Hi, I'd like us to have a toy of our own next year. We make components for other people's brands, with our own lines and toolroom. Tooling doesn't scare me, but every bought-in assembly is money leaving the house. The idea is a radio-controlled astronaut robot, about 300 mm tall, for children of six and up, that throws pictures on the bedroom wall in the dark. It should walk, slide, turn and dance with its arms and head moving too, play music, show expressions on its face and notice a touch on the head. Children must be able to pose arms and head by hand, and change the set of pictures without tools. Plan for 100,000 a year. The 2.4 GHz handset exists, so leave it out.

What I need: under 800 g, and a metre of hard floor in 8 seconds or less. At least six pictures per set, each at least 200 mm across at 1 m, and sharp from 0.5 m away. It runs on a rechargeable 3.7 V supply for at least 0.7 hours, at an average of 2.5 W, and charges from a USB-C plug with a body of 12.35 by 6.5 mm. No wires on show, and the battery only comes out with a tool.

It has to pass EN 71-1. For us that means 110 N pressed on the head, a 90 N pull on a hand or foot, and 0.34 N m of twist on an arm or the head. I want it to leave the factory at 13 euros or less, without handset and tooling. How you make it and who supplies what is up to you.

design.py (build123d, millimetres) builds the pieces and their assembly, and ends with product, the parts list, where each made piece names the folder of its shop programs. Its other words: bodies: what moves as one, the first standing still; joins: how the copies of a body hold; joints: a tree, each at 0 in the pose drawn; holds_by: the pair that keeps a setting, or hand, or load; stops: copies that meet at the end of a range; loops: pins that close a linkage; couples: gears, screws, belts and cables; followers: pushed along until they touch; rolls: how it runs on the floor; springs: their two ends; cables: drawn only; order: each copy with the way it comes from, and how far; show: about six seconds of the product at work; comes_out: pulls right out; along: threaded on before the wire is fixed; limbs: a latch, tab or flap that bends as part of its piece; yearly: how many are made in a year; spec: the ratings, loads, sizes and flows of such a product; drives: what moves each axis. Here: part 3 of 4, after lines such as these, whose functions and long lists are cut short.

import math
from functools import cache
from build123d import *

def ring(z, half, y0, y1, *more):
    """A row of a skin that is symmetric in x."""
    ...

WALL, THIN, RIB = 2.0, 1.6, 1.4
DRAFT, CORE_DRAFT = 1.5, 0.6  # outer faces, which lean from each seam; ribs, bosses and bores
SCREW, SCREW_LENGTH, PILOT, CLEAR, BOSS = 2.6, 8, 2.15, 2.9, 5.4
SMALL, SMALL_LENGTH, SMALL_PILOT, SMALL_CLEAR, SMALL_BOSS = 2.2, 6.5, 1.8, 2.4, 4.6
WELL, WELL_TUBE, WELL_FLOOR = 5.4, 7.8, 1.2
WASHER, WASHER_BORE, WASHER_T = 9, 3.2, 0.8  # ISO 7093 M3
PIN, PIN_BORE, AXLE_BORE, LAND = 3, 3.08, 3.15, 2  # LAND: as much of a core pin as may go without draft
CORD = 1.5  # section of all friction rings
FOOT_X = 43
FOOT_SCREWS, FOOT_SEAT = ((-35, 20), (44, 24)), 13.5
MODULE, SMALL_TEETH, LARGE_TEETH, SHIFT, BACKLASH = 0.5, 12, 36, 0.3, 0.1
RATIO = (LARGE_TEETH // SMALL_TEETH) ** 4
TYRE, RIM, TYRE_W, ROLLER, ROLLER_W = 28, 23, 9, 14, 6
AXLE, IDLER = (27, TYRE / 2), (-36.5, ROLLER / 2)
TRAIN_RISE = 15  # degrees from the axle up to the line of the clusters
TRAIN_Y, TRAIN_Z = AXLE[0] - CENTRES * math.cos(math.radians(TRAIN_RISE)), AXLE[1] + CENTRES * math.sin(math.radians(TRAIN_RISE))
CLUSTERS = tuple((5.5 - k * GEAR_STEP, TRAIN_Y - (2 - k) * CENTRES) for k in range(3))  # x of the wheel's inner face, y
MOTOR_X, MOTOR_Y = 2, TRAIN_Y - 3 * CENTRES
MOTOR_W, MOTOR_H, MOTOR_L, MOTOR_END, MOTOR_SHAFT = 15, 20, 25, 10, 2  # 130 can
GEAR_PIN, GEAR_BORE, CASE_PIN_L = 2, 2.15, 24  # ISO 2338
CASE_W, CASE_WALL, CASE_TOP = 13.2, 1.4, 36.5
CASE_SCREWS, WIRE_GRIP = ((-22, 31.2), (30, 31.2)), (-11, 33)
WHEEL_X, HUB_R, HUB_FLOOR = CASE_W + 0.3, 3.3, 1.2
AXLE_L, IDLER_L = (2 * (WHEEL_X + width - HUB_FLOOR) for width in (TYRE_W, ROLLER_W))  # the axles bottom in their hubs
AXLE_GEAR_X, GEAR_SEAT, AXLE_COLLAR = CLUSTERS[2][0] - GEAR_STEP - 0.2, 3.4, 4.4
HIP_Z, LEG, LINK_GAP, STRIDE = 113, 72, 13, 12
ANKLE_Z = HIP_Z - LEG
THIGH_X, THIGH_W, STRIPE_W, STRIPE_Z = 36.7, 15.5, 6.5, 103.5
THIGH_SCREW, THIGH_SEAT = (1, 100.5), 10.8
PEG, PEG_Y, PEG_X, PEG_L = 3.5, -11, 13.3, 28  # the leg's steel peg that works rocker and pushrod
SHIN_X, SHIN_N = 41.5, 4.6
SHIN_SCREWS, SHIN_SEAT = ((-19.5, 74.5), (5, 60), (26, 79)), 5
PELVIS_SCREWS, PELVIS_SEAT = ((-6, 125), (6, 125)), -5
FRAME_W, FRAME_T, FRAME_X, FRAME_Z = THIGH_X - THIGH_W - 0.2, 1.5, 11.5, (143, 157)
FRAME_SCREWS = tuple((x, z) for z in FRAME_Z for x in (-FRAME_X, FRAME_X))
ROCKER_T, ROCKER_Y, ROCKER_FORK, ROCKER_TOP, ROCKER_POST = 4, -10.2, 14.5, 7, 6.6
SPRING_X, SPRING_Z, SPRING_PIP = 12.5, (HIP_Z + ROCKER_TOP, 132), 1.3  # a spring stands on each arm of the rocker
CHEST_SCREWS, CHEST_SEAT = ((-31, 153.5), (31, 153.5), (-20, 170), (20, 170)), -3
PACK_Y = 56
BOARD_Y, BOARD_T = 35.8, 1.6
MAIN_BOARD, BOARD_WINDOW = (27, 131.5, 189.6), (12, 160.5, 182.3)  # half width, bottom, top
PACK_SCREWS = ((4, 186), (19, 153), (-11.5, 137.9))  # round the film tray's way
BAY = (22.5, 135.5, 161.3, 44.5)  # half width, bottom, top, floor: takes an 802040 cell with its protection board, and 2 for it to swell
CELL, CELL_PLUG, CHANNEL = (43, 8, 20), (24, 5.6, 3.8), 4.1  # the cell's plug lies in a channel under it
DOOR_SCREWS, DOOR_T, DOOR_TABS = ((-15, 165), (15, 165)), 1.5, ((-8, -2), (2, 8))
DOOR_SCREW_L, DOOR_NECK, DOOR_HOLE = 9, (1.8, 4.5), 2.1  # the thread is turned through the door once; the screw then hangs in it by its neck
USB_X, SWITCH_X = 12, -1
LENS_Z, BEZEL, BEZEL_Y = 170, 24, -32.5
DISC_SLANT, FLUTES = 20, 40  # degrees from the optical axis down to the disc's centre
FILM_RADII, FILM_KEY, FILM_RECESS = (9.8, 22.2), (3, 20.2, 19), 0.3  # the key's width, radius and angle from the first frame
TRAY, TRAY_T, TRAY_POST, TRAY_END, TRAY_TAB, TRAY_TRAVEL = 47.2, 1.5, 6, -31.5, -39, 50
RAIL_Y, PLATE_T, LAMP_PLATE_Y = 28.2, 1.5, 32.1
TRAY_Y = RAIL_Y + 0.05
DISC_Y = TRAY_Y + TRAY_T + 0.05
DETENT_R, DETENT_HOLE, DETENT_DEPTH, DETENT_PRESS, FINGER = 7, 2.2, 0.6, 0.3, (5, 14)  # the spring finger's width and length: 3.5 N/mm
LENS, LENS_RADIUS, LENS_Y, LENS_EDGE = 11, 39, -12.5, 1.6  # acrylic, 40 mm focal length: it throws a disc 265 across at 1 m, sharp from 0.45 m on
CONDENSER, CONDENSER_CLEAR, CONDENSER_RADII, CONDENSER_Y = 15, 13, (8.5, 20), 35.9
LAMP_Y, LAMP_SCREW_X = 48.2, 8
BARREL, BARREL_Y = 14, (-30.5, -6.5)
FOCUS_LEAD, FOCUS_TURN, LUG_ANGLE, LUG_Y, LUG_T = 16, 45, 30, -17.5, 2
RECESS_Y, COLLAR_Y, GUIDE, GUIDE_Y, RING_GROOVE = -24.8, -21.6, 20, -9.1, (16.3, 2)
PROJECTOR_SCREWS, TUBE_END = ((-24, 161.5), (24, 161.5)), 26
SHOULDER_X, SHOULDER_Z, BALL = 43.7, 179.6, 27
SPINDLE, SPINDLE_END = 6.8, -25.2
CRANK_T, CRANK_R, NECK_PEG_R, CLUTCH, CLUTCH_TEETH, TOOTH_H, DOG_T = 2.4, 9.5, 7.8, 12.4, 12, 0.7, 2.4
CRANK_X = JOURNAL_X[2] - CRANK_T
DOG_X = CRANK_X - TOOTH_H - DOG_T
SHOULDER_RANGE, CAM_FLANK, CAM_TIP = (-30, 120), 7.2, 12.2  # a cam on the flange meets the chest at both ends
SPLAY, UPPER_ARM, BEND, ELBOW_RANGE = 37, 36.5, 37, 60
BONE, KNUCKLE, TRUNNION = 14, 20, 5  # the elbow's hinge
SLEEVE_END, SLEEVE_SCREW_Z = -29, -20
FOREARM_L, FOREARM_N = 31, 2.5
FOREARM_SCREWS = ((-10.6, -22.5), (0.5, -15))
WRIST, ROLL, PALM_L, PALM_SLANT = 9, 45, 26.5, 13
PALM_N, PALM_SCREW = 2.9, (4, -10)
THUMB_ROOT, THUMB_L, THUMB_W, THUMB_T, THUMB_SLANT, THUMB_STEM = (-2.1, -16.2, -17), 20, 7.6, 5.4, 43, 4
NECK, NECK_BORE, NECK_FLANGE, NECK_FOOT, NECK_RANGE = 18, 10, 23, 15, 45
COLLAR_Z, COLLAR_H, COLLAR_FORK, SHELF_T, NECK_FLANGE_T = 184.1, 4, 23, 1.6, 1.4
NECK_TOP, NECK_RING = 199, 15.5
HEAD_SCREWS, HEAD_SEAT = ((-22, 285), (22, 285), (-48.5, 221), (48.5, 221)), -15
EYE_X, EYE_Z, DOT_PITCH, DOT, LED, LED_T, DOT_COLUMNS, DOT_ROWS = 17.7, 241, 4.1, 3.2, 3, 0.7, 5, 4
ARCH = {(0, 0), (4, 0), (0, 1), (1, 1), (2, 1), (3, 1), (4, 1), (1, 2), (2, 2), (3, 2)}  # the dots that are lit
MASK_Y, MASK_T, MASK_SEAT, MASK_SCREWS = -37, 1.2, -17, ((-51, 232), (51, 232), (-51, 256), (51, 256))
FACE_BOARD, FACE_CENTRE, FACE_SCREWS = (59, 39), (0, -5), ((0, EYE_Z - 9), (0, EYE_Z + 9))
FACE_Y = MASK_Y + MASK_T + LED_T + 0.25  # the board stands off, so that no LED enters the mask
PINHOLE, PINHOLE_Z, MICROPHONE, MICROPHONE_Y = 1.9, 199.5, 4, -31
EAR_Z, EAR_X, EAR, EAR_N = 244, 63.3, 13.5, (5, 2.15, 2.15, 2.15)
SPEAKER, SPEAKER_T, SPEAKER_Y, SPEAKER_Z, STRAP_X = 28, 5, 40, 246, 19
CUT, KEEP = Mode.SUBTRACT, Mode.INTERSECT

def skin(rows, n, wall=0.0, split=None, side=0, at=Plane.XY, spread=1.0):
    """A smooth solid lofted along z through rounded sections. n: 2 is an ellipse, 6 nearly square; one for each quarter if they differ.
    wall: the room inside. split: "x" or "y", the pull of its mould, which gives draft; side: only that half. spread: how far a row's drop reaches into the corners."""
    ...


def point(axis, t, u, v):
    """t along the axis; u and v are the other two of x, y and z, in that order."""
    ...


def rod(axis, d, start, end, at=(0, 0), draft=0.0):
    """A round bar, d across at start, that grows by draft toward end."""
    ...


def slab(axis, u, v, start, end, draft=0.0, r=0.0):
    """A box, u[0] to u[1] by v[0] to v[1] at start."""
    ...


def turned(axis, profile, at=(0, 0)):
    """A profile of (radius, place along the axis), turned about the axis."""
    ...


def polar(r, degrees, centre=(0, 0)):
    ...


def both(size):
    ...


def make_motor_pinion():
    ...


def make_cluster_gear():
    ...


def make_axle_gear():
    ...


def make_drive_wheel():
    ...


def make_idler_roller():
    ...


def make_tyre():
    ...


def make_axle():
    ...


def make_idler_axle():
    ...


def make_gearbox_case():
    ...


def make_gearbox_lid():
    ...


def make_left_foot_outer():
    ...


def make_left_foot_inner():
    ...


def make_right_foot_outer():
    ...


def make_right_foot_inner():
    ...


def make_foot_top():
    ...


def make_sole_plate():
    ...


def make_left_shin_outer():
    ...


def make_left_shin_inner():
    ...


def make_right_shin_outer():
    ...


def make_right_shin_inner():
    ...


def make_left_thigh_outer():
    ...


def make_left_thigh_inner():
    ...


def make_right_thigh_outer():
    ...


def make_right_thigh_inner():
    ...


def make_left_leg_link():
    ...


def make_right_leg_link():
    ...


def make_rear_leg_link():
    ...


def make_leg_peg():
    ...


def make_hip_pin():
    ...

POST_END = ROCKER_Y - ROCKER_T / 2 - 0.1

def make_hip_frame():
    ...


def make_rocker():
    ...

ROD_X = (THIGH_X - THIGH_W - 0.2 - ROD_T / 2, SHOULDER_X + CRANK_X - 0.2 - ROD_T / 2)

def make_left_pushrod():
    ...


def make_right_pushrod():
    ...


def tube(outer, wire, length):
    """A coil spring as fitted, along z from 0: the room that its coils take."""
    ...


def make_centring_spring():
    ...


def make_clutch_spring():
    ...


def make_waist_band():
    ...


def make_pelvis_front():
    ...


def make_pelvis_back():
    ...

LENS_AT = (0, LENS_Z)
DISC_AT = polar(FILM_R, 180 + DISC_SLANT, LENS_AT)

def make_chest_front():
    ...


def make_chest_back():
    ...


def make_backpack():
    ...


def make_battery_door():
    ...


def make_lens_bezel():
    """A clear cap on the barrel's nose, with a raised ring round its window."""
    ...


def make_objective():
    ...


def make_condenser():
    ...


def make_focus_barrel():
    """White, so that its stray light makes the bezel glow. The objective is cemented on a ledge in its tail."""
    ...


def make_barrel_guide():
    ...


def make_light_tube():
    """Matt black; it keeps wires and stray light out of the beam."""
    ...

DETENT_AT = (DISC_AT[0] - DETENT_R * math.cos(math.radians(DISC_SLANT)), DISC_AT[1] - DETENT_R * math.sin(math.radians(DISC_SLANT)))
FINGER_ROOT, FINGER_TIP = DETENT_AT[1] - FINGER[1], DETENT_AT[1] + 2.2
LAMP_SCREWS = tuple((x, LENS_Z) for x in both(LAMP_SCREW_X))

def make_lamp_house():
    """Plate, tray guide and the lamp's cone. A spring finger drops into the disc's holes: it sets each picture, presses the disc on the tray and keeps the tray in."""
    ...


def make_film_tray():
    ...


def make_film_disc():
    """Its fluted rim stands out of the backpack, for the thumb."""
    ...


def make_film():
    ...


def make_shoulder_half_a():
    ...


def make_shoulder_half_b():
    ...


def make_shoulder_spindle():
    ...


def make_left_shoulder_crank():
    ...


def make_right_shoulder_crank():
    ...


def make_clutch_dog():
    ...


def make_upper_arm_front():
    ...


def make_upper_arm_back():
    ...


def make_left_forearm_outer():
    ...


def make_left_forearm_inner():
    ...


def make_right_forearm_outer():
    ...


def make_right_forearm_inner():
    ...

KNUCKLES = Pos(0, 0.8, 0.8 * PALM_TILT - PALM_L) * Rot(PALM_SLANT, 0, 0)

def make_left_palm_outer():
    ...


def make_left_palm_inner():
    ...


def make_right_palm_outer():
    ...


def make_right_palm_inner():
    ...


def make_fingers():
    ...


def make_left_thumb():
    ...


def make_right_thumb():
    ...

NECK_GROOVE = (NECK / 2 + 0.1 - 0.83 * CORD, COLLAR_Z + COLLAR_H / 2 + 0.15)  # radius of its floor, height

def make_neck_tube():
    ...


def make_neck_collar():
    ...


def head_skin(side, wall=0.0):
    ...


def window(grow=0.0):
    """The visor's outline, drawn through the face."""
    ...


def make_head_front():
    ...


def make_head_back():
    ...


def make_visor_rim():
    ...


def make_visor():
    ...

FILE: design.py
DOTS = {(s, i, j): (s * EYE_X + (i - (DOT_COLUMNS - 1) / 2) * DOT_PITCH, EYE_Z + (j - (DOT_ROWS - 1) / 2) * DOT_PITCH) for s in (-1, 1) for i in range(DOT_COLUMNS) for j in range(DOT_ROWS)}


def mask_body(wall=0.0):
    return window(-1.5 - wall) & head_skin(-1, 4.66 + wall) & slab("y", both(60), (190, 300), MASK_Y + wall * MASK_T / RIB, MASK_SEAT + WALL)


@cache
def make_dot_mask():
    with BuildPart() as part:
        add(mask_body())
        add(slab("y", both(MASK_SCREWS[1][0] + 3.2), (MASK_SCREWS[0][1] - 5, MASK_SCREWS[-1][1] + 5), MASK_SEAT, MASK_SEAT + WALL, r=3))
        add(mask_body(RIB), mode=CUT)
        add([rod("y", SMALL_BOSS, MASK_Y - 5.4, MASK_Y, p, CORE_DRAFT) for p in FACE_SCREWS])
        add([rod("y", SMALL_BOSS, MASK_Y, FACE_Y, p) for p in FACE_SCREWS] + [slab("y", (x - 0.5, x + 0.5), (EYE_Z - 8, EYE_Z + 8), MASK_Y, FACE_Y) for x in both(FACE_BOARD[0] / 2 - 1)])  # stand-offs
        add([rod("y", SMALL_PILOT, FACE_Y, MASK_Y - 4.4, p, -CORE_DRAFT) for p in FACE_SCREWS], mode=CUT)
        add([rod("y", CLEAR, MASK_SEAT, MASK_SEAT + WALL, p) for p in MASK_SCREWS], mode=CUT)
        with BuildSketch(Plane.XZ.offset(-MASK_Y)):
            with Locations(*DOTS.values()):
                RectangleRounded(DOT, DOT, 0.2)
        extrude(amount=-MASK_T, mode=CUT)
    return part.part


EAR_CAP = tuple(ring(x, r, -r, r, blend) for x, r, blend in ((-2.6, EAR, 0), (1, EAR - 0.15, 0.5), (1, EAR - 2, 0.3), (2.6, EAR - 2.3, 0.9), (2.6, 4, 0)))


def ear_room(wall):
    return skin([ring(x, r, -r, r) for x, r in ((-5, EAR - wall - 0.2), (-0.6, EAR - wall - 0.4), (2.6 - wall, EAR - wall - 3))], EAR_N, at=Plane.YZ)


@cache
def make_ear_cap():
    with BuildPart() as part:
        add(skin(EAR_CAP, EAR_N, at=Plane.YZ))
        add(skin([ring(x, EAR + 1.3, -EAR - 1.3, EAR + 1.3) for x in (-3.8, -2.5)], EAR_N, at=Plane.YZ))  # flange inside the head
        add(ear_room(THIN), mode=CUT)
    return part.part


@cache
def make_speaker_strap():
    with BuildPart() as part:
        with BuildSketch(Plane.XZ):
            SlotCenterToCenter(2 * STRAP_X, 7)
            Circle(7)
            with GridLocations(2 * STRAP_X, 1, 2, 1):
                Circle(CLEAR / 2, mode=CUT)
        extrude(amount=RIB)
    return part.part


# ---------------------------------------------------------------- Boards; each lies on z = 0 with its parts on top


def board(width, height, holes, centre=(0, 0), corner=2, windows=()):
    with BuildPart() as part:
        with BuildSketch():
            with Locations(centre):
                RectangleRounded(width, height, corner)
            for size, at in windows:
                with Locations(at):
                    RectangleRounded(*size, 2, mode=CUT)
            for d, x, y in holes:
                with Locations((x, y)):
                    Circle(d / 2, mode=CUT)
        extrude(amount=BOARD_T)
    return part.part


MAIN_Z = sum(MAIN_BOARD[1:]) / 2
MAIN_SIZE, MAIN_CORNER = (2 * MAIN_BOARD[0], MAIN_BOARD[2] - MAIN_BOARD[1]), 8
MAIN_HOLES = tuple((CLEAR, -x, z - MAIN_Z) for x, z in PACK_SCREWS)
MAIN_WINDOW = ((2 * BOARD_WINDOW[0], BOARD_WINDOW[2] - BOARD_WINDOW[1]), (0, sum(BOARD_WINDOW[1:]) / 2 - MAIN_Z))  # for the lamp's cone and all leads
FACE_HOLES = tuple((SMALL_CLEAR, x, z - EYE_Z) for x, z in FACE_SCREWS)
LAMP_SIZE, LAMP_HOLES = (23, 11), tuple((SMALL_CLEAR, x, 0) for x, _ in LAMP_SCREWS)
LAMP, HEAD_WIRES = (3.5, 2.8, 0.7), 7
PH, ZH = (2, 3.9, 4.5, 6, 7.5), (1.5, 3, 3.5, 4.5, 5.6)  # JST series: pitch, ends, width, height of the socket, and with its plug
USB_AT, SWITCH_AT, CELL_LEADS_AT = (-USB_X, -MAIN_SIZE[1] / 2 - 0.5), (-SWITCH_X, 2.6 - MAIN_SIZE[1] / 2), (-21, -16)
# All sockets face the backpack, and no two are alike: series, ways, place
SOCKETS = {"Left motor plug": (PH, 2, (-21.5, 4.7)), "Right motor plug": (PH, 3, (-21.5, 10.5)), "Head plug": (ZH, HEAD_WIRES, (-19.5, 16.2)), "Speaker plug": (ZH, 2, (-22.6, 21.4)), "Lamp plug": (ZH, 3, (-16, 21.4))}
FACE_PLUG_AT, SENSOR_PLUG_AT, LAMP_LEADS_AT = (0, -21), (0, -1.7), ((5.5, -4.1), (-5.5, -4.1))


def make_main_board():
    return board(*MAIN_SIZE, (*MAIN_HOLES, *((1.5, SWITCH_AT[0] + x, SWITCH_AT[1]) for x in both(4.1))), corner=MAIN_CORNER, windows=[MAIN_WINDOW])  # and the holes for the switch's lugs


def make_face_board():
    return board(*FACE_BOARD, FACE_HOLES, FACE_CENTRE)


def make_lamp_board():
    return board(*LAMP_SIZE, LAMP_HOLES)


# ---------------------------------------------------------------- Bought parts

UP = (Align.CENTER, Align.CENTER, Align.MIN)


def tapping_screw(d, length, neck=None):
    """Pan-head screw for plastics, with a cross recess. neck: diameter and length of the waist under a captive one's head."""
    head, high = 1.9 * d, 0.83 * d
    shank = ((d / 2, -neck[1]), (neck[0] / 2, -neck[1]), (neck[0] / 2, 0)) if neck else ((d / 2, 0),)
    with BuildPart() as part:
        add(turned("z", ((0, -length), (0.1 * d, -length), (d / 2, 0.8 * d - length), *shank, (head / 2, 0), (head / 2, 0.58 * high), (0.335 * head, high), (0, high))))
        with Locations((0, 0, high)):
            Box(d, 0.25 * d, d, mode=CUT)
            Box(0.25 * d, d, d, mode=CUT)
    return part.part


def dowel(d, length):
    with BuildPart() as part:
        Cylinder(d / 2, length, align=UP)
        chamfer(part.edges().filter_by(GeomType.CIRCLE), d / 10)
    return part.part


def o_ring(inside):
    with BuildPart() as part:
        Torus((inside + CORD) / 2, CORD / 2)
    return part.part


def block(length, width, height):
    with BuildPart() as part:
        Box(length, width, height, align=UP)
    return part.part


def make_washer():
    return tube(WASHER, (WASHER - WASHER_BORE) / 2, WASHER_T)


def make_motor():
    """130 can with its tags; the shaft is a piece of its own."""
    with BuildPart() as part:
        with BuildSketch():
            Circle(MOTOR_H / 2)
            Rectangle(MOTOR_H, MOTOR_W, mode=KEEP)
        extrude(amount=-MOTOR_L)
        add([rod("z", 6, 0, 1.6), rod("z", MOTOR_END, -MOTOR_L, -MOTOR_L - 2)])
        add([slab("z", (-7.6, -7.2), (y - 1, y + 1), -MOTOR_L, -MOTOR_L - 3) for y in both(2.2)])
        add(rod("z", MOTOR_SHAFT + 0.05, 2, -MOTOR_L), mode=CUT)
    return part.part


def make_motor_shaft():
    with BuildPart() as part:
        add(rod("z", MOTOR_SHAFT, 0.1 - MOTOR_L, 9.5))
    return part.part


def plug(series, ways, tabs=0):
    """JST socket with its keyed plug in it; the surface-mounted kind has tabs."""
    pitch, ends, width, socket_h, plug_h = series
    with BuildPart() as part:
        Box(pitch * (ways + tabs - 1) + ends, width, socket_h, align=UP)
        Box(pitch * (ways - 1) + ends - 1.3, width - 1.3, plug_h, align=UP)
    return part.part


def make_usb_socket():
    """USB Type-C receptacle, mouth toward -y."""
    with BuildPart() as part:
        with BuildSketch(Plane.XZ):
            with Locations((0, 1.63)):
                RectangleRounded(8.94, 3.26, 1.3)
        extrude(amount=-6.8)
        add(slab("y", both(4.17), (0.35, 2.91), 0, 6.2, r=1.1), mode=CUT)
        add(slab("y", both(3.35), (1.28, 1.98), 1.5, 6.2))
    return part.part


def make_power_switch():
    """Right-angle slide switch, knob toward -y."""
    with BuildPart() as part:
        Box(8.6, 4.4, 4.7, align=UP)
        add(slab("y", (0, 2), (1.3, 3.3), -2.2, -8.2))
    return part.part


def make_speaker():
    with BuildPart() as part:
        add(turned("z", ((0, 0), (7, 0), (7, 2), (SPEAKER / 2, 3), (SPEAKER / 2, SPEAKER_T), (SPEAKER / 2 - 1.5, SPEAKER_T), (4, SPEAKER_T - 1.2), (0, SPEAKER_T - 0.6))))
    return part.part


def make_microphone():
    with BuildPart() as part:
        Cylinder(MICROPHONE / 2, 1.5, align=UP)
    return part.part


def make_touch_foil():
    with BuildPart() as part:
        add(head_skin(1, WALL) & slab("z", both(14), (4, 22), 285, 300))
        add(head_skin(1, WALL + 0.15), mode=CUT)
    return part.part


# ---------------------------------------------------------------- Places; of a pair, the robot's left comes first

SIDES = (1, -1)


def facing(axis, way, t, at=(0, 0)):
    """A place at t on the axis, whose z points that way along it."""
    return Location(Plane(point(axis, t, *at), z_dir=point(axis, way, 0, 0)))


def driven(axis, way, seat, places, floor=WELL_FLOOR):
    """Screws whose heads lie on a floor of that thickness, that way from their seat."""
    return [facing(axis, way, seat + way * floor, p) for p in places]


def meshed(angle, direction=0):
    """How far a wheel is turned to mesh with a pinion that is turned by angle."""
    return (SMALL_TEETH * (direction - angle) - 180) / LARGE_TEETH + direction


PHASES = [meshed(0), meshed(meshed(0)), meshed(meshed(meshed(0)))]
FEET, SHINS, THIGHS = ([Pos(s * x, 0, 0) for s in SIDES] for x in (FOOT_X, SHIN_X, THIGH_X))
MOTORS = [foot * Pos(MOTOR_X, MOTOR_Y, TRAIN_Z) * Rot(0, 90, 0) for foot in FEET]
WHEELS, ROLLERS = ([foot * Pos(s * (WHEEL_X + width / 2), *at) * Rot(0, 0, 90 - 90 * s) for foot in FEET for s in SIDES] for width, at in ((TYRE_W, AXLE), (ROLLER_W, IDLER)))
SHOULDERS = [Pos(s * SHOULDER_X, 0, SHOULDER_Z) for s in SIDES]
BALLS = [SHOULDERS[0], SHOULDERS[1] * Rot(0, 0, 180)]
UPPER_ARMS = [place * Rot(0, -s * SPLAY, 0) for s, place in zip(SIDES, SHOULDERS)]
FOREARMS = [place * Pos(0, 0, -UPPER_ARM) * Rot(-BEND, 0, 0) for place in UPPER_ARMS]
HANDS = [place * Pos(0, 0, -FOREARM_L) * Rot(0, 0, s * ROLL) for s, place in zip(SIDES, FOREARMS)]
MAIN_PLACE, FACE_PLACE = (Location(Plane((0, y, z), x_dir=(-1, 0, 0), z_dir=(0, 1, 0))) for y, z in ((BOARD_Y, MAIN_Z), (FACE_Y, EYE_Z)))
LAMP_PLACE = Location(Plane((0, LAMP_Y + BOARD_T, LENS_Z), x_dir=(1, 0, 0), z_dir=(0, -1, 0)))
LIT, DARK = ([p for (_, i, j), p in DOTS.items() if ((i, j) in ARCH) == on] for on in (True, False))
CELL_AT, CELL_PLUG_AT = (0, BAY[3], BAY[2] - 0.4 - CELL[2] / 2), (2, BAY[3], BAY[1] + CHANNEL / 2)
DISC_PLACE = Location(Plane(point("y", DISC_Y, *DISC_AT), x_dir=point("y", 0, *polar(1, DISC_SLANT)), z_dir=(0, -1, 0)))
FOAM_T = 3  # squeezed by a third


def on_top(board_place, at, turn=0):
    return board_place * Pos(*at, BOARD_T) * Rot(0, 0, turn)


def socket_of(name):
    series, ways, at = SOCKETS[name]
    return on_top(MAIN_PLACE, at) * plug(series, ways)


def under(board_place, at):
    return board_place * Pos(*at) * Rot(0, 180, 0)


if __name__ == "__main__":
    screw, small_screw, washer = tapping_screw(SCREW, SCREW_LENGTH), tapping_screw(SMALL, SMALL_LENGTH), make_washer()
    assembly = Compound(children=[
        *[place * make_gearbox_case() for place in FEET],  # Gearbox case
        *[place * make_gearbox_lid() for place in FEET],  # Gearbox lid
        *[foot * p * screw for foot in FEET for p in driven("x", 1, CASE_W, CASE_SCREWS, 0)],  # Gearbox screw
        *[place * make_motor() for place in MOTORS],  # Motor
        *[place * make_motor_shaft() for place in MOTORS],  # Motor shaft
        *[foot * Pos(CLUSTERS[0][0] - 0.5, MOTOR_Y, TRAIN_Z) * make_motor_pinion() for foot in FEET],  # Motor pinion
        *[foot * facing("x", 1, -CASE_PIN_L / 2, (y, TRAIN_Z)) * dowel(GEAR_PIN, CASE_PIN_L) for foot in FEET for _, y in CLUSTERS],  # Gear pin
        *[foot * Pos(x, y, TRAIN_Z) * Rot(a, 0, 0) * make_cluster_gear() for foot in FEET for (x, y), a in zip(CLUSTERS, PHASES)],  # Cluster gear
        *[foot * Pos(AXLE_GEAR_X, *AXLE) * Rot(meshed(PHASES[2], -TRAIN_RISE), 0, 0) * make_axle_gear() for foot in FEET],  # Axle gear
        *[foot * facing("x", 1, -AXLE_L / 2, AXLE) * make_axle() for foot in FEET],  # Axle
        *[foot * facing("x", 1, -IDLER_L / 2, IDLER) * make_idler_axle() for foot in FEET],  # Idler axle
        *[place * make_drive_wheel() for place in WHEELS],  # Drive wheel
        *[place * make_tyre() for place in WHEELS],  # Tyre
        *[place * make_idler_roller() for place in ROLLERS],  # Idler roller
        *[place * make_sole_plate() for place in FEET],  # Sole plate
        *[place * make_foot_top() for place in FEET],  # Foot top
        FEET[0] * make_left_foot_outer(),  # Left foot outer-1
        FEET[0] * make_left_foot_inner(),  # Left foot inner-1
        FEET[1] * make_right_foot_outer(),  # Right foot outer-1
        FEET[1] * make_right_foot_inner(),  # Right foot inner-1
        *[place * p * screw for s, place in zip(SIDES, FEET) for p in driven("x", -s, s * FOOT_SEAT, FOOT_SCREWS)],  # Foot screw
        *[foot * facing("x", 1, -CASE_PIN_L / 2, (y, ANKLE_Z)) * dowel(PIN, CASE_PIN_L) for foot in FEET for y in (0, LINK_GAP)],  # Ankle pin
        THIGHS[0] * make_left_leg_link(),  # Left leg link-1
        THIGHS[1] * make_right_leg_link(),  # Right leg link-1
        *[foot * Pos(0, LINK_GAP, ANKLE_Z) * make_rear_leg_link() for foot in FEET],  # Rear leg link
        SHINS[0] * make_left_shin_outer(),  # Left shin outer-1
        SHINS[0] * make_left_shin_inner(),  # Left shin inner-1
        SHINS[1] * make_right_shin_outer(),  # Right shin outer-1
        SHINS[1] * make_right_shin_inner(),  # Right shin inner-1
        *[place * p * screw for s, place in zip(SIDES, SHINS) for p in driven("x", -s, s * SHIN_SEAT, SHIN_SCREWS)],  # Shin screw
        THIGHS[0] * make_left_thigh_outer(),  # Left thigh outer-1
        THIGHS[0] * make_left_thigh_inner(),  # Left thigh inner-1
        THIGHS[1] * make_right_thigh_outer(),  # Right thigh outer-1
        THIGHS[1] * make_right_thigh_inner(),  # Right thigh inner-1

        *[place * p * screw for s, place in zip(SIDES, THIGHS) for way in (-s, s) for p in driven("x", way, way * THIGH_SEAT, [THIGH_SCREW])],  # Thigh screw
        Location() * make_hip_frame(),  # Hip frame-1
        *[p * screw for p in driven("y", -1, -FRAME_T / 2, FRAME_SCREWS, 0)],  # Frame screw
        *[facing("x", s, s * (THIGH_X + THIGH_SEAT + 0.1), (y, HIP_Z)) * make_hip_pin() for s in SIDES for y in (0, LINK_GAP)],  # Hip pin
        *[facing("x", s, s * PEG_X, (PEG_Y, HIP_Z)) * make_leg_peg() for s in SIDES],  # Leg peg
        Pos(0, 0, HIP_Z) * make_rocker(),  # Rocker-1
        facing("y", -1, POST_END, (0, HIP_Z)) * washer,  # Rocker washer-1
        facing("y", -1, POST_END - WASHER_T, (0, HIP_Z)) * screw,  # Rocker screw-1
        *[Pos(s * SPRING_X, ROCKER_Y, SPRING_Z[0]) * make_centring_spring() for s in SIDES],  # Centring spring
        Location() * make_left_pushrod(),  # Left pushrod-1
        Location() * make_right_pushrod(),  # Right pushrod-1
        Location() * make_pelvis_front(),  # Pelvis front-1
        Location() * make_pelvis_back(),  # Pelvis back-1
        *[p * screw for p in driven("y", 1, PELVIS_SEAT, PELVIS_SCREWS)],  # Pelvis screw
        Location() * make_waist_band(),  # Waist band-1
        Location() * make_chest_front(),  # Chest front-1
        Location() * make_chest_back(),  # Chest back-1
        *[p * screw for p in driven("y", 1, CHEST_SEAT, CHEST_SCREWS)],  # Chest screw
        Location() * make_backpack(),  # Backpack-1
        *[p * screw for p in driven("y", 1, BOARD_Y + BOARD_T, PACK_SCREWS)],  # Backpack screw
        Location() * make_battery_door(),  # Battery door-1
        *[p * tapping_screw(SCREW, DOOR_SCREW_L, DOOR_NECK) for p in driven("y", 1, PACK_Y, DOOR_SCREWS, 0)],  # Door screw
        Pos(CELL_AT) * Rot(-90, 0, 0) * block(CELL[0], CELL[2], CELL[1]),  # Cell-1
        Pos(CELL_AT[0], PACK_Y - DOOR_T, CELL_AT[2]) * Rot(90, 0, 0) * block(30, 12, FOAM_T),  # Cell pad-1
        MAIN_PLACE * make_main_board(),  # Main board-1
        on_top(MAIN_PLACE, USB_AT) * make_usb_socket(),  # Charging socket-1
        on_top(MAIN_PLACE, SWITCH_AT) * make_power_switch(),  # Power switch-1
        Pos(CELL_PLUG_AT) * Rot(-90, 0, 0) * block(CELL_PLUG[0], CELL_PLUG[2], CELL_PLUG[1]),  # Cell plug-1
        Location() * socket_of("Left motor plug"),  # Left motor plug-1
        Location() * socket_of("Right motor plug"),  # Right motor plug-1
        Location() * socket_of("Lamp plug"),  # Lamp plug-1
        Location() * socket_of("Speaker plug"),  # Speaker plug-1
        Location() * socket_of("Head plug"),  # Head plug-1
        Location() * make_lens_bezel(),  # Lens bezel-1
        Pos(0, LENS_Y, LENS_Z) * make_objective(),  # Objective-1
        Location() * make_focus_barrel(),  # Focus barrel-1
        facing("y", 1, GUIDE_Y - RING_GROOVE[1] / 2, LENS_AT) * o_ring(BARREL),  # Focus ring-1
        Location() * make_barrel_guide(),  # Barrel guide-1
        Location() * make_light_tube(),  # Light tube-1
        *[p * screw for p in driven("y", 1, GUIDE_Y, PROJECTOR_SCREWS, PLATE_T)],  # Projector screw
        Location() * make_lamp_house(),  # Lamp house-1
        Pos(0, CONDENSER_Y, LENS_Z) * make_condenser(),  # Condenser-1
        LAMP_PLACE * make_lamp_board(),  # Lamp board-1
        on_top(LAMP_PLACE, (0, 0)) * block(*LAMP),  # Lamp-1
        *[p * small_screw for p in driven("y", 1, LAMP_Y, LAMP_SCREWS, BOARD_T)],  # Lamp screw
        Location() * make_film_tray(),  # Film tray-1
        DISC_PLACE * make_film_disc(),  # Film disc-1
        DISC_PLACE * Pos(0, 0, -FILM_RECESS) * make_film(),  # Film-1
        *[place * make_shoulder_half_a() for place in BALLS],  # Shoulder half A
        *[place * make_shoulder_half_b() for place in BALLS],  # Shoulder half B
        *[place * make_shoulder_spindle() for place in BALLS],  # Shoulder spindle
        SHOULDERS[0] * make_left_shoulder_crank(),  # Left shoulder crank-1
        SHOULDERS[1] * make_right_shoulder_crank(),  # Right shoulder crank-1
        *[place * make_clutch_dog() for place in BALLS],  # Clutch dog
        *[place * facing("x", 1, SPINDLE_END) * make_clutch_spring() for place in BALLS],  # Clutch spring
        *[place * facing("x", -1, SPINDLE_END) * washer for place in BALLS],  # Clutch washer
        *[place * facing("x", -1, SPINDLE_END - WASHER_T) * screw for place in BALLS],  # Clutch screw
        *[place * make_upper_arm_front() for place in UPPER_ARMS],  # Upper arm front
        *[place * make_upper_arm_back() for place in UPPER_ARMS],  # Upper arm back
        *[place * p * screw for place in UPPER_ARMS for p in driven("y", 1, 0, [(0, SLEEVE_SCREW_Z)])],  # Upper arm screw
        *[place * facing("x", s, s * (BONE / 2 + 0.57)) * o_ring(TRUNNION) for s, place in zip(SIDES, FOREARMS)],  # Elbow ring
        FOREARMS[0] * make_left_forearm_outer(),  # Left forearm outer-1
        FOREARMS[0] * make_left_forearm_inner(),  # Left forearm inner-1
        FOREARMS[1] * make_right_forearm_outer(),  # Right forearm outer-1
        FOREARMS[1] * make_right_forearm_inner(),  # Right forearm inner-1
        *[place * p * screw for s, place in zip(SIDES, FOREARMS) for p in driven("x", -s, 0, FOREARM_SCREWS)],  # Forearm screw
        HANDS[0] * make_left_palm_outer(),  # Left palm outer-1
        HANDS[0] * make_left_palm_inner(),  # Left palm inner-1
        HANDS[1] * make_right_palm_outer(),  # Right palm outer-1
        HANDS[1] * make_right_palm_inner(),  # Right palm inner-1
        *[place * p * screw for s, place in zip(SIDES, HANDS) for p in driven("x", -s, 0, [PALM_SCREW])],  # Palm screw
        *[place * KNUCKLES * Rot(0, 0, turn) * make_fingers() for place, turn in zip(HANDS, (0, 180))],  # Fingers
        HANDS[0] * Pos(THUMB_ROOT) * make_left_thumb(),  # Left thumb-1
        HANDS[1] * Pos(-THUMB_ROOT[0], *THUMB_ROOT[1:]) * make_right_thumb(),  # Right thumb-1
        Location() * make_neck_tube(),  # Neck tube-1
        Pos(0, 0, NECK_GROOVE[1]) * o_ring(NECK_RING),  # Neck ring-1
        Location() * make_neck_collar(),  # Neck collar-1
        Location() * make_head_front(),  # Head front-1
        Location() * make_head_back(),  # Head back-1
        *[p * screw for p in driven("y", 1, HEAD_SEAT, HEAD_SCREWS)],  # Head screw
        *[Pos(s * EAR_X, 0, EAR_Z) * turn * make_ear_cap() for s, turn in zip(SIDES, (Rot(), Rot(0, 0, 180) * Rot(90, 0, 0)))],  # Ear cap
        Location() * make_visor_rim(),  # Visor rim-1
        Location() * make_visor(),  # Visor-1
        Location() * make_dot_mask(),  # Dot mask-1
        *[p * screw for p in driven("y", 1, MASK_SEAT, MASK_SCREWS, WALL)],  # Mask screw
        FACE_PLACE * make_face_board(),  # Face board-1
        *[p * small_screw for p in driven("y", 1, FACE_Y, FACE_SCREWS, BOARD_T)],  # Face screw
        *[under(FACE_PLACE, (-x, z - EYE_Z)) * block(LED, LED, LED_T) for x, z in LIT],  # Lit LED
        *[under(FACE_PLACE, (-x, z - EYE_Z)) * block(LED, LED, LED_T) for x, z in DARK],  # Dark LED
        on_top(FACE_PLACE, FACE_PLUG_AT) * plug(PH, HEAD_WIRES, 1),  # Face plug-1
        on_top(FACE_PLACE, SENSOR_PLUG_AT) * plug(PH, 3, 1),  # Sensor plug-1
        facing("y", -1, MICROPHONE_Y, (0, PINHOLE_Z)) * make_microphone(),  # Microphone-1
        Location() * make_touch_foil(),  # Touch foil-1
        facing("y", 1, SPEAKER_Y - SPEAKER_T, (0, SPEAKER_Z)) * make_speaker(),  # Speaker-1
        Pos(0, SPEAKER_Y - SPEAKER_T, SPEAKER_Z) * make_speaker_strap(),  # Speaker strap-1
        *[p * screw for p in driven("y", -1, SPEAKER_Y - SPEAKER_T, [(x, SPEAKER_Z) for x in both(STRAP_X)], RIB)],  # Strap screw
    ])


# ---------------------------------------------------------------- The product

WHITE, GREY, DARK_GREY, BLACK, NATURAL = "#f4f4f2 plastic", "#77777a plastic", "#262628 plastic", "black plastic", "#e9e6dc plastic"
POM, STEEL = "acetal (POM)", "cold-heading steel C10C"
X, Y, Z = Vector(1, 0, 0), Vector(0, 1, 0), Vector(0, 0, 1)
SIDE_NAMES = {1: "left", -1: "right"}


def made(material, finish, *names):
    return {name: {"folder": name.lower().replace(" ", "_"), "material": material, "finish": finish} for name in names}


def bought(what, *names, **more):
    return {name: {"bought": what, **more} for name in names}


def handed(*names):
    return [f"{side} {name}" for name in names for side in ("Left", "Right")]


def copies(name, count, first=1):
    return [f"{name}-{first + k}" for k in range(count)]


def xyz(*v):
    return [round(c, 3) for c in Vector(*v)]


def put(names, way=None, travel=0, **more):
    return {"put": [names] if isinstance(names, str) else names, **({"from": xyz(way), "travel": travel} if travel else {}), **more}


def group(name, steps, way=None, travel=0):
    return [{"group": name, "steps": steps}, put(f"@{name}", way, travel)]


def hinge(name, on, moves, at, axis, **more):
    return {"name": name, "type": "hinge", "on": on, "moves": moves, "at": xyz(at), "axis": xyz(axis), **more}


def cable(d, colour, *stations):
    """Stations of (body, point, direction)."""
    return {"d": d, "finish": f"{colour} plastic", "through": [[body, xyz(at), xyz(Vector(way).normalized())] for body, at, way in stations]}


def pair(d, colour, apart, *stations):
    """A coloured and a black core, each off the stations by apart; a station's fourth entry takes its place."""
    return [cable(d, c, *((body, Vector(at) + Vector(*own or [apart]) * s, way) for body, at, way, *own in stations)) for s, c in zip(SIDES, (colour, "black"))]


def plugged(name):
    """Where the wires leave a plug on the main board."""
    series, _, at = SOCKETS[name]
    return (on_top(MAIN_PLACE, at) * Pos(0, 0, series[-1])).position


def naming(s):
    """For one side: its name, its copies of a shared piece, and its copy of a handed one."""
    side = SIDE_NAMES[s]
    return side, lambda name, count=1: copies(name, count, 1 + count * (s < 0)), lambda name: f"{side.title()} {name}-1"


def leg(s):
    side, of, own = naming(s)
    thigh, foot, rear, axle, idler, rotor, rod_ = (f"{side} {name}" for name in ("leg", "foot", "rear link", "axle", "idler", "rotor", "pushrod"))
    gears, x, out = [f"{side} gear {k}" for k in (1, 2, 3)], s * FOOT_X, X * s
    (case,), (lid,), (top,), (axle_gear,), (pinion,), (motor,), (motor_shaft,), (peg,) = map(of, ("Gearbox case", "Gearbox lid", "Foot top", "Axle gear", "Motor pinion", "Motor", "Motor shaft", "Leg peg"))
    clusters, axles = of("Cluster gear", 3), of("Axle") + of("Idler axle")
    wheels, tyres, rollers, thigh_screws, hip_pins, ankle_pins = (of(name, 2) for name in ("Drive wheel", "Tyre", "Idler roller", "Thigh screw", "Hip pin", "Ankle pin"))
    train = list(zip([axle, *gears[::-1], rotor], [axle_gear, *clusters[::-1], pinion]))
    tags = (x + MOTOR_X - MOTOR_L - 2.5, MOTOR_Y, TRAIN_Z + 7.7)
    return {
        "bodies": {
            thigh: [*map(own, ("leg link", "thigh inner", "thigh outer", "shin inner", "shin outer")), *thigh_screws, *of("Shin screw", 3), peg],
            rear: of("Rear leg link"), rod_: [own("pushrod")],
            foot: [case, lid, top, motor, own("foot inner"), own("foot outer"), *of("Sole plate"), *of("Gear pin", 3), *ankle_pins, *of("Gearbox screw", 2), *of("Foot screw", 2)],
            axle: [axles[0], axle_gear, *wheels, *tyres], idler: [axles[1], *rollers], rotor: [motor_shaft, pinion], **{g: [c] for g, c in zip(gears, clusters)}},
        "joins": [[a, b, "press"] for a, b in ((pinion, motor_shaft), (axle_gear, axles[0]), *((w, axles[0]) for w in wheels), *zip(tyres, wheels), *((r, axles[1]) for r in rollers),
                                               *((p, "Hip frame-1") for p in hip_pins), (peg, own("leg link")))],
        "joints": [
            hinge(f"{side} hip", "torso", thigh, (s * THIGH_X, 0, HIP_Z), X, **({"range": both(STRIDE), "holds_by": "load"} if s > 0 else {})),
            hinge(f"{side} ankle", thigh, foot, (x, 0, ANKLE_Z), X), hinge(rear, "torso", rear, (x, LINK_GAP, HIP_Z), X), hinge(rod_, thigh, rod_, (s * ROD_X[0], PEG_Y, HIP_Z), X),
            hinge(axle, foot, axle, (x, *AXLE), X), hinge(idler, foot, idler, (x, *IDLER), X), hinge(rotor, foot, rotor, (x, MOTOR_Y, TRAIN_Z), X),
            *(hinge(g, foot, g, (x + gx, y, TRAIN_Z), X) for g, (gx, y) in zip(gears, CLUSTERS))],
        "loops": [{"between": [rear, foot], "at": xyz(x, LINK_GAP, ANKLE_Z), "axis": xyz(X)},
                  {"between": ["rocker", thigh], "type": "slot", "at": xyz(s * ROCKER_FORK, PEG_Y, HIP_Z), "axis": xyz(s * ROCKER_FORK, PEG_Y, 0), "along": xyz(-s * PEG_Y, ROCKER_FORK, 0)}],
        "stops": [{"joint": "left hip", "at": a, "between": [own("thigh inner"), hip_pins[1]]} for a in both(STRIDE) if s > 0],
        "couples": [{"follows": fast, "drive": slow, "ratio": -LARGE_TEETH / SMALL_TEETH, "between": [small, large]} for (slow, large), (fast, small) in zip(train, train[1:])],
        # 130 motor, 3 V: 9,000 rpm at 0.55 mN m, and 1.1 mN m at the driver's limit of 0.5 A; four stages keep 0.67 of it
        "drives": [{"joint": axle, "by": [motor, motor_shaft], "rated": 0.03, "peak": 0.06, "speed": round(9000 * 6 / RATIO)}],
        "wheels": [[axle, tyres[0]], [idler, rollers[0]]],
        "cables": pair(1, "red", (s * 0.55, 0.55, 0),
                       ("torso", plugged(f"{side.title()} motor plug"), Y, X), ("torso", (17, 48.5, 171.5 - s * 1.3), (-1, 0, 0.5), Y * 0.55), ("torso", (10.6, 40, 176.2 - s * 1.2), -Y, Z * 0.55),
                       ("torso", (13.5 + s * 1.2, 30.2, 170), -Z, X * 0.55), ("torso", (13.2 + s * 1.2, 30.2, 146), -Z, X * 0.55), ("torso", (s * 2, 27, 133.2), -Y, X * 0.55), ("torso", (s * 10, 17.5, 133), (s, -0.3, 0), Z * 0.55),
                       ("torso", (s * 18.6, 13, 130), (0, -1, -0.6), X * 0.55), ("torso", (s * 18.8, 4, 123.5), (0, -1, -1), X * 0.55),
                       (thigh, (s * 23.5, 2, 120.5), out, Y * 0.55), (thigh, (s * 30.5, 7.2, HIP_Z), -Z, X * 0.55), (thigh, (s * 30.5, 7, 100), -Z), (thigh, (s * 30, 6, 84), -Z), (thigh, (s * 26.5, -1.5, 70), (0, -1, -1)),
                       (foot, (x - s * 10, -9.5, 51), (s - 1, 0, -1.5)), (foot, (x - 11.5, -9.5, 42), (-1, -0.1, -0.8)), (foot, (x - CASE_W - 2, *WIRE_GRIP), (-0.5, 0, -1), Y * 0.5),
                       (foot, (x - 22, -16, 30.5), (-1, -1, 0), Y * 0.6), (foot, tags, -Z, Y * 2.2)),
        "order": [{"group": thigh, "steps": [
            put(case), *group(f"{side} motor", [put([motor, motor_shaft]), put(pinion, X, 8)], X, 45), put(of("Gear pin", 3), X, 28),
            *group(axle, [put(axles[0]), put(axle_gear, -X, 25)], X, 40), *(put(c, X, 25) for c in clusters[::-1]), put(axles[1], X, 40), put(lid, X, 30), put(of("Gearbox screw", 2), X, 12),
            *(step for w, t, r, way in zip(wheels, tyres, rollers, (X, -X)) for step in (*group(w, [put(w), put(t, way, 12)], way, 12), put(r, way, 12))),
            put(top, Z, 25), put(of("Rear leg link"), Z, 20), put(ankle_pins[1], X, 45), *group(f"{side} link", [put(own("leg link")), put(peg, -out, 20)], Z, 85),
            put(ankle_pins[0], X, 45), put(of("Sole plate"), -Z, 12),
            put(own("foot outer"), out, 40), put(own("foot inner"), -out, 55), put(of("Foot screw", 2), -out, 55),
            put(own("shin outer"), out, 30), put(own("shin inner"), -out, 35), put(of("Shin screw", 3), -out, 40), put(own("thigh inner"), -out, 26), put(thigh_screws[0], -out, 15)]},
            put(f"@{thigh}", path=[xyz(out * 12), xyz(-Z * 40)]), *(put(pin, out, 50) for pin in hip_pins), put(own("thigh outer"), path=[xyz(out * 14), xyz(Y * 50)]), put(thigh_screws[1], out, 15)]}


def arm(s):
    side, of, own = naming(s)
    crank_, upper, dog, lower = (f"{side} {name}" for name in ("crank", "arm", "dog", "forearm"))
    k, out, centre = SIDES.index(s), X * s, Vector(s * SHOULDER_X, 0, SHOULDER_Z)
    (half_a,), (half_b,), (back,), (ring_,), (dog_piece,), (spring,) = map(of, ("Shoulder half A", "Shoulder half B", "Upper arm back", "Elbow ring", "Clutch dog", "Clutch spring"))
    across, palm_out = (Plane(place).x_dir * s for place in (FOREARMS[k], HANDS[k]))
    return {
        "bodies": {
            crank_: [own("shoulder crank")], dog: [dog_piece],
            upper: [c for name in ("Shoulder half A", "Shoulder half B", "Shoulder spindle", "Clutch washer", "Clutch screw", "Clutch spring", "Upper arm front", "Upper arm back", "Upper arm screw") for c in of(name)],
            lower: [*map(own, ("forearm inner", "forearm outer", "palm inner", "palm outer", "thumb")), ring_, *of("Fingers"), *of("Palm screw"), *of("Forearm screw", 2)]},
        "joints": [
            hinge(crank_, "torso", crank_, centre + out * CRANK_X, X),
            hinge(f"{side} shoulder", crank_, upper, centre + out * CRANK_X, -X, range=SHOULDER_RANGE, holds_by=[dog_piece, own("shoulder crank")]),
            {"name": dog, "type": "slide", "on": upper, "moves": dog, "at": xyz(centre + out * DOG_X), "axis": xyz(out), "range": [-TOOTH_H, 0]},
            hinge(f"{side} elbow", upper, lower, FOREARMS[k].position, across * -s, range=[-BEND, ELBOW_RANGE - BEND], holds_by=[ring_, half_a])],
        "loops": [{"between": [f"{side} pushrod", crank_], "at": xyz(s * ROD_X[1], CRANK_R, SHOULDER_Z), "axis": xyz(X)}],
        # The shoulder's stops lie on the chest, so its range counts from the crank with the legs together; the clutch slips at 0.08 N m
        "stops": [*({"joint": f"{side} shoulder", "at": a, "between": [half, chest]} for a, half, chest in zip(SHOULDER_RANGE, (half_b, half_a)[::s], ("Chest back-1", "Chest front-1"))),
                  *({"joint": f"{side} elbow", "at": a, "between": [own("forearm outer"), sleeve]} for a, sleeve in ((-BEND, back), (ELBOW_RANGE - BEND, *of("Upper arm front"))))],
        "followers": [{"joint": dog, "between": [dog_piece, own("shoulder crank")], "toward": 1}],
        "springs": [{"copy": spring, "from": [upper, xyz(centre + out * SPINDLE_END)], "to": [dog, xyz(centre + out * DOG_X)]}],
        "order": [{"group": upper, "steps": [
            put(half_a), put(of("Shoulder spindle"), Y * s, 12), put(half_b, Y * s, 20), put(of("Upper arm front"), -Y, 20), put(back, Y, 20), put(of("Upper arm screw"), Y, 20),
            *group(lower, [put(own("forearm outer")), put(ring_, -across, 8)], across, 25),
            *group(f"{side} hand", [put(own("palm inner")), put(of("Fingers"), palm_out, 25), put(own("thumb"), palm_out, 35), put(own("palm outer"), palm_out, 25), put(of("Palm screw"), -palm_out, 25)], -across, 30),
            put(own("forearm inner"), -across, 25), put(of("Forearm screw", 2), -across, 30),
            *(put(c, -out, 20) for c in (own("shoulder crank"), dog_piece, spring, *of("Clutch washer"), *of("Clutch screw"), own("pushrod")))]}]}


LEGS, ARMS = [leg(s) for s in SIDES], [arm(s) for s in SIDES]
LEDS = [*copies("Lit LED", len(LIT)), *copies("Dark LED", len(DARK))]
MAIN_PLUGS = ["Charging socket-1", "Power switch-1", *(f"{name}-1" for name in SOCKETS)]
FACE_PLUGS = ["Face plug-1", "Sensor plug-1"]
CELL_PADS, FACE_SOCKET, SENSOR_SOCKET = ((on_top(place, at) * Pos(0, 0, high)).position for place, at, high in ((MAIN_PLACE, CELL_LEADS_AT, 0), (FACE_PLACE, FACE_PLUG_AT, PH[-1]), (FACE_PLACE, SENSOR_PLUG_AT, PH[-1])))


def limbs(word):
    return [entry for limb in LEGS + ARMS for entry in limb.get(word, ())]


HEAD_STEPS = [
    put("Head front-1"), put("Visor rim-1", Y, 50), put("Visor-1", Y, 50), put("Microphone-1", Y, 6),
    *group("face", [put("Dot mask-1"), *group("face board", [put("Face board-1"), put(LEDS, -Y, 3), put(FACE_PLUGS, Y, 5)], Y, 25), put(copies("Face screw", 2), Y, 25)], Y, 45),
    put(copies("Mask screw", 4), Y, 25), put(copies("Ear cap", 2), Y, 20), put("Neck tube-1", Y, 15),
    *group("head back", [put("Head back-1"), put("Touch foil-1", -Z, 20), put("Speaker-1", -Y, 45), put("Speaker strap-1", -Y, 45), put(copies("Strap screw", 2), -Y, 45)], Y, 30),
    put(copies("Head screw", 4), Y, 55), put("Neck ring-1", -Z, 8), put("Neck collar-1", -Z, 10)]
PROJECTOR_STEPS = [
    put("Chest front-1"), *group("barrel", [put("Focus barrel-1"), put("Objective-1", Y, 10)], Y, 35), put("Lens bezel-1", -Y, 10), put("Barrel guide-1", Y, 25), put("Focus ring-1", Y, 8),
    put("Light tube-1", Y, 15), put(copies("Projector screw", 2), Y, 12)]
LAMP_STEPS = [put("Lamp house-1"), put("Condenser-1", -Y, 12), *group("lamp board", [put("Lamp board-1"), put("Lamp-1", -Y, 3)], Y, 5), put(copies("Lamp screw", 2), Y, 10)]

product = {
    "name": "RC projection toy robot",
    "yearly": 100000,
    "pieces": {
        **made("ABS", WHITE, "Head front", "Head back", "Chest front", "Chest back", "Pelvis front", "Pelvis back", "Upper arm front", "Upper arm back", "Focus barrel",
               *handed(*(f"{shell} {half}" for shell in ("foot", "shin", "thigh", "forearm", "palm") for half in ("outer", "inner")))),
        **made("ABS", GREY, "Foot top", "Sole plate", "Rear leg link", "Hip frame", "Waist band", "Backpack", "Battery door", "Film tray",
               "Shoulder half A", "Shoulder half B", "Fingers", "Ear cap", "Speaker strap", *handed("leg link", "thumb")),
        **made("ABS", DARK_GREY, "Visor rim"),
        **made("ABS", BLACK, "Dot mask", "Barrel guide", "Light tube", "Lamp house", "Film disc"),
        **made(POM, NATURAL, "Motor pinion", "Cluster gear", "Axle gear", "Drive wheel", "Idler roller", "Shoulder spindle", "Clutch dog", "Neck collar", *handed("shoulder crank")),
        **made(POM, GREY, "Gearbox case", "Gearbox lid"), **made(POM, DARK_GREY, "Rocker", "Neck tube", *handed("pushrod")),
        **made("PC", "#101012 clear plastic", "Visor"), **made("PC", "clear", "Lens bezel"), **made("acrylic", "clear", "Objective", "Condenser"),
        **made("PET", "clear", "Film"), **made("TPE", "black rubber", "Tyre"),
        **made(STEEL, "nickel steel", "Axle", "Idler axle"), **made("bolt steel 23MnB4", "nickel steel", "Hip pin", "Leg peg"),
        **made("spring steel", "steel", "Centring spring", "Clutch spring"),
        **made("FR4", "green", "Main board", "Face board", "Lamp board"),
        **bought(f"TAPPING {SCREW}x{SCREW_LENGTH}", *(f"{name} screw" for name in (
            "Gearbox", "Foot", "Shin", "Thigh", "Frame", "Rocker", "Pelvis", "Chest", "Backpack", "Projector", "Clutch", "Upper arm", "Forearm", "Palm", "Head", "Mask", "Strap"))),
        **bought(f"TAPPING {SMALL}x{SMALL_LENGTH}", "Lamp screw", "Face screw"),
        **bought(f"captive pan-head screw for plastics {SCREW} x {DOOR_SCREW_L}, with a necked shank", "Door screw", material="steel", finish="zinc steel",
                 threads=[{"male": True, "d": SCREW, "pitch": -1, "from": [0, 0, -DOOR_NECK[1]], "to": [0, 0, -DOOR_SCREW_L]}]),
        **bought(f"ISO2338 {GEAR_PIN}x{CASE_PIN_L}", "Gear pin"), **bought(f"ISO2338 {PIN}x{CASE_PIN_L}", "Ankle pin"),
        **bought(f"ORING {BARREL}x{CORD}", "Focus ring"), **bought(f"ORING {TRUNNION}x{CORD}", "Elbow ring"), **bought(f"ORING {NECK_RING}x{CORD}", "Neck ring"),
        **bought("large washer ISO 7093 M3", "Rocker washer", "Clutch washer", material="steel", finish="zinc steel"),
        "Motor": {"bought": "brushed DC motor 130, 3 V 9000 rpm 0.5 W", "material": "steel", "finish": "zinc steel", "grams": 16},
        "Motor shaft": {"bought": "brushed DC motor 130, 3 V 9000 rpm 0.5 W", "material": "steel", "finish": "steel"},
        # The thermistor works on the cell's own protection board, so the cell has two leads
        **bought("lithium polymer cell 802040, 3.7 V 0.6 Ah, 3 A, with protection and thermistor", "Cell", finish="aluminium", grams=13),
        **bought("self-adhesive foam pad", "Cell pad", material="foam", finish="black foam"),
        **bought("USB Type-C receptacle, 6 pins", "Charging socket", finish="steel", grams=0.6),
        **bought("slide switch SK-12D07, right angle, 6 mm knob, 0.3 A", "Power switch", finish=BLACK, grams=0.5),
        **bought("JST RCY in-line plug and socket, 2 ways, 3 A", "Cell plug", finish="#c0281e plastic", grams=0.6),
        **{name: {"bought": f"JST {'PH' if series is PH else 'ZH'} socket and plug, {ways} ways", "finish": NATURAL, "grams": 0.1 * ways} for name, (series, ways, _) in SOCKETS.items()},
        **bought("JST PH surface-mount socket and plug, 3 ways", "Sensor plug", finish=NATURAL, grams=0.3),
        **bought(f"JST PH surface-mount socket and plug, {HEAD_WIRES} ways", "Face plug", finish=NATURAL, grams=0.6),
        **bought("white LED 2835, 0.5 W", "Lamp", finish="#fff6c8 plastic", grams=0.03),
        **bought("blue LED 3030, 20 mA", "Lit LED", finish="#3cc8ff plastic", grams=0.02), **bought("blue LED 3030, 20 mA", "Dark LED", finish=DARK_GREY, grams=0.02),
        **bought("speaker 28 mm, 8 ohm 0.5 W", "Speaker", finish=BLACK, grams=5), **bought("electret microphone 4015", "Microphone", finish="aluminium", grams=0.1),
        **bought("self-adhesive copper foil", "Touch foil", material="copper", finish="copper"),
    },
    "bodies": {
        "torso": ["Chest back-1"], "rocker": ["Rocker-1"], "collar": ["Neck collar-1"],
        "head": ["Head front-1", "Head back-1", "Visor rim-1", "Visor-1", "Dot mask-1", "Face board-1", "Microphone-1", "Touch foil-1", "Speaker-1", "Speaker strap-1", "Neck tube-1", "Neck ring-1",
                 *LEDS, *FACE_PLUGS, *copies("Head screw", 4), *copies("Mask screw", 4), *(c for name in ("Ear cap", "Face screw", "Strap screw") for c in copies(name, 2))],
        "barrel": ["Focus barrel-1", "Objective-1", "Lens bezel-1"], "tray": ["Film tray-1"], "film": ["Film disc-1", "Film-1"],
        **{name: members for limb in LEGS + ARMS for name, members in limb["bodies"].items()},
    },
    "joins": [
        *limbs("joins"), ["Objective-1", "Focus barrel-1", "glue"], ["Condenser-1", "Lamp house-1", "glue"], ["Film-1", "Film disc-1", "glue"], ["Lens bezel-1", "Focus barrel-1", "glue"],
        ["Touch foil-1", "Head back-1", "glue"], ["Microphone-1", "Head front-1", "glue"], ["Cell pad-1", "Battery door-1", "glue"], ["Lamp-1", "Lamp board-1", "solder"],
        *([c, "Main board-1", "solder"] for c in MAIN_PLUGS), *([c, "Face board-1", "solder"] for c in LEDS + FACE_PLUGS),
    ],
    "joints": [
        hinge("rocker", "torso", "rocker", (0, PEG_Y, HIP_Z), Y), *limbs("joints"),
        hinge("collar", "torso", "collar", (0, 0, COLLAR_Z), Z),
        hinge("neck", "collar", "head", (0, 0, COLLAR_Z), Z, range=both(NECK_RANGE), holds_by=["Neck ring-1", "Neck collar-1"]),
        {"name": "focus", "type": "screw", "on": "torso", "moves": "barrel", "at": xyz(0, LUG_Y, LENS_Z), "axis": xyz(Y), "pitch": FOCUS_LEAD, "range": both(FOCUS_TURN), "holds_by": ["Focus ring-1", "Focus barrel-1"]},
        {"name": "tray", "type": "slide", "on": "torso", "moves": "tray", "at": xyz(point("y", TRAY_Y, *DISC_AT)), "axis": xyz(-X), "range": [0, TRAY_TRAVEL], "comes_out": True},
        hinge("film", "tray", "film", point("y", DISC_Y, *DISC_AT), Y, holds_by=["Lamp house-1", "Film disc-1"]),
    ],
    "limbs": [{"name": "detent", "of": "Lamp house-1", "box": [xyz(DETENT_AT[0] - FINGER[0] / 2 - 0.5, DISC_Y, FINGER_ROOT), xyz(DETENT_AT[0] + FINGER[0] / 2 + 0.5, BOARD_Y - 1, FINGER_TIP + 0.5)],
               "at": xyz(DETENT_AT[0], LAMP_PLATE_Y + PLATE_T / 2, FINGER_ROOT), "axis": xyz(-X), "range": [0, 4.2]}],
    "loops": [*limbs("loops"), {"between": ["collar", "left crank"], "type": "slot", "at": xyz(COLLAR_FORK, 0, SHOULDER_Z + NECK_PEG_R),
                                "axis": xyz(COLLAR_FORK, 0, NECK_PEG_R), "along": xyz(NECK_PEG_R, 0, -COLLAR_FORK)}],
    "stops": [*limbs("stops"), *({"joint": "neck", "at": a, "between": ["Neck tube-1", "Chest front-1"]} for a in both(NECK_RANGE)),
              *({"joint": "focus", "at": a, "between": ["Focus barrel-1", "Barrel guide-1"]} for a in both(FOCUS_TURN)), {"joint": "tray", "at": 0, "between": ["Film tray-1", "Lamp house-1"]}],
    "couples": limbs("couples"),
    "drives": limbs("drives"),
    "followers": [*limbs("followers"), {"joint": "detent", "between": ["detent", "Film disc-1", "Film tray-1"], "toward": -1}],
    "springs": [
        *limbs("springs"),
        *({"copy": spring, **{end: [body, xyz(s * SPRING_X, ROCKER_Y, z)] for end, body, z in zip(("from", "to"), ("rocker", "torso"), SPRING_Z)}} for s, spring in zip(SIDES, copies("Centring spring", 2))),
    ],
    "rolls": {"along": xyz(-Y), "wheels": limbs("wheels")},
    # Supply rails, all on the main board
    #   VBUS 5 V 0.3 A: USB-C socket, to the charger
    #   VBAT 3.7 V 2 A: cell (red pair, in-line plug), through a resettable fuse, to the charger and the main MOSFET
    #   VSW 3.7 V 2 A: the main MOSFET, which the slide switch turns on and off, to all the rest; 1.6 A with every load at its most
    #   +3V3 0.05 A: regulator, to controller, radio and sound memory
    # Left and right motor, 0.3 A each: a DRV8847, pulsed down to 3 V, a red pair down each leg. It limits each to 0.5 A;
    #   the controller reads both currents and lets go of a motor that has stood at the limit for a second
    # Lamp, 0.15 A: MOSFET, white pair. Speaker, 0.25 A: amplifier, blue pair through the neck
    # Eyes, 0.14 A, touch foil and microphone: face board, seven wires through the neck. There are no brakes or encoders
    "cables": [
        *limbs("cables"),
        *pair(1.2, "red", Y * 0.7, ("torso", (-CELL[0] / 2 + 3, BAY[3] + 4, CELL_AT[2] - CELL[2] / 2), -Z), ("torso", Vector(CELL_PLUG_AT) + (-CELL_PLUG[0] / 2, CELL_PLUG[1] / 2, 0), X, Y * 1.25)),
        *pair(1.2, "red", Z * 0.7, ("torso", Vector(CELL_PLUG_AT) + (CELL_PLUG[0] / 2, CELL_PLUG[1] / 2, 0), X, Y * 1.25), ("torso", (19, BAY[3] - 1, CELL_PLUG_AT[2] + 0.5), -Y, X * 0.7), ("torso", CELL_PADS, -Y, X * 2.1)),
        *pair(0.9, "white", X * 0.75, ("torso", plugged("Lamp plug"), Y), ("torso", (10, 52, 177), (-1, 0, -1), X * 0.6), ("torso", (0, LAMP_Y + BOARD_T, LENS_Z + LAMP_LEADS_AT[0][1]), -Y, X * LAMP_LEADS_AT[0][0])),
        *pair(0.9, "blue", X * 0.5, ("torso", plugged("Speaker plug"), Y, X * 0.75), ("torso", (14, 47, 181), -X, Y * 0.5), ("torso", (8.6, 38, 181), -Y), ("torso", (8.6, 24, 180.6), -Y),
              ("torso", (0, 9, 180.8), (-0.5, -1, 0)), ("torso", (-2.4, 1, 184), Z), ("head", (-2.4, 1, 200), Z), ("head", (0, SPEAKER_Y - SPEAKER_T + 2.4, SPEAKER_Z - 10), Y, X * 3)),
        cable(2.4, "black", ("torso", plugged("Head plug"), Y), ("torso", (13.5, 49, 177.5), -X), ("torso", (8.5, 38, 178.4), -Y), ("torso", (8.8, 24, 178.4), -Y), ("torso", (4, 6, 180), (-0.6, -1, 0.1)),
              ("torso", (1.2, -0.5, 185.5), Z), ("head", (1.2, -0.5, 200), Z), ("head", FACE_SOCKET, -Y)),
        *pair(0.8, "yellow", X * 0.6, ("head", SENSOR_SOCKET + X, Y, X), ("head", (13, -13, 222), -Z), ("head", (6, -18, 203), (-0.5, -0.7, -0.6)), ("head", (0, MICROPHONE_Y, PINHOLE_Z), -Y, X)),
        cable(0.8, "green", ("head", SENSOR_SOCKET - X * 2, Y), ("head", (-4, 0, 265), Z), ("head", (0, 10, 295.3), Z)),
    ],
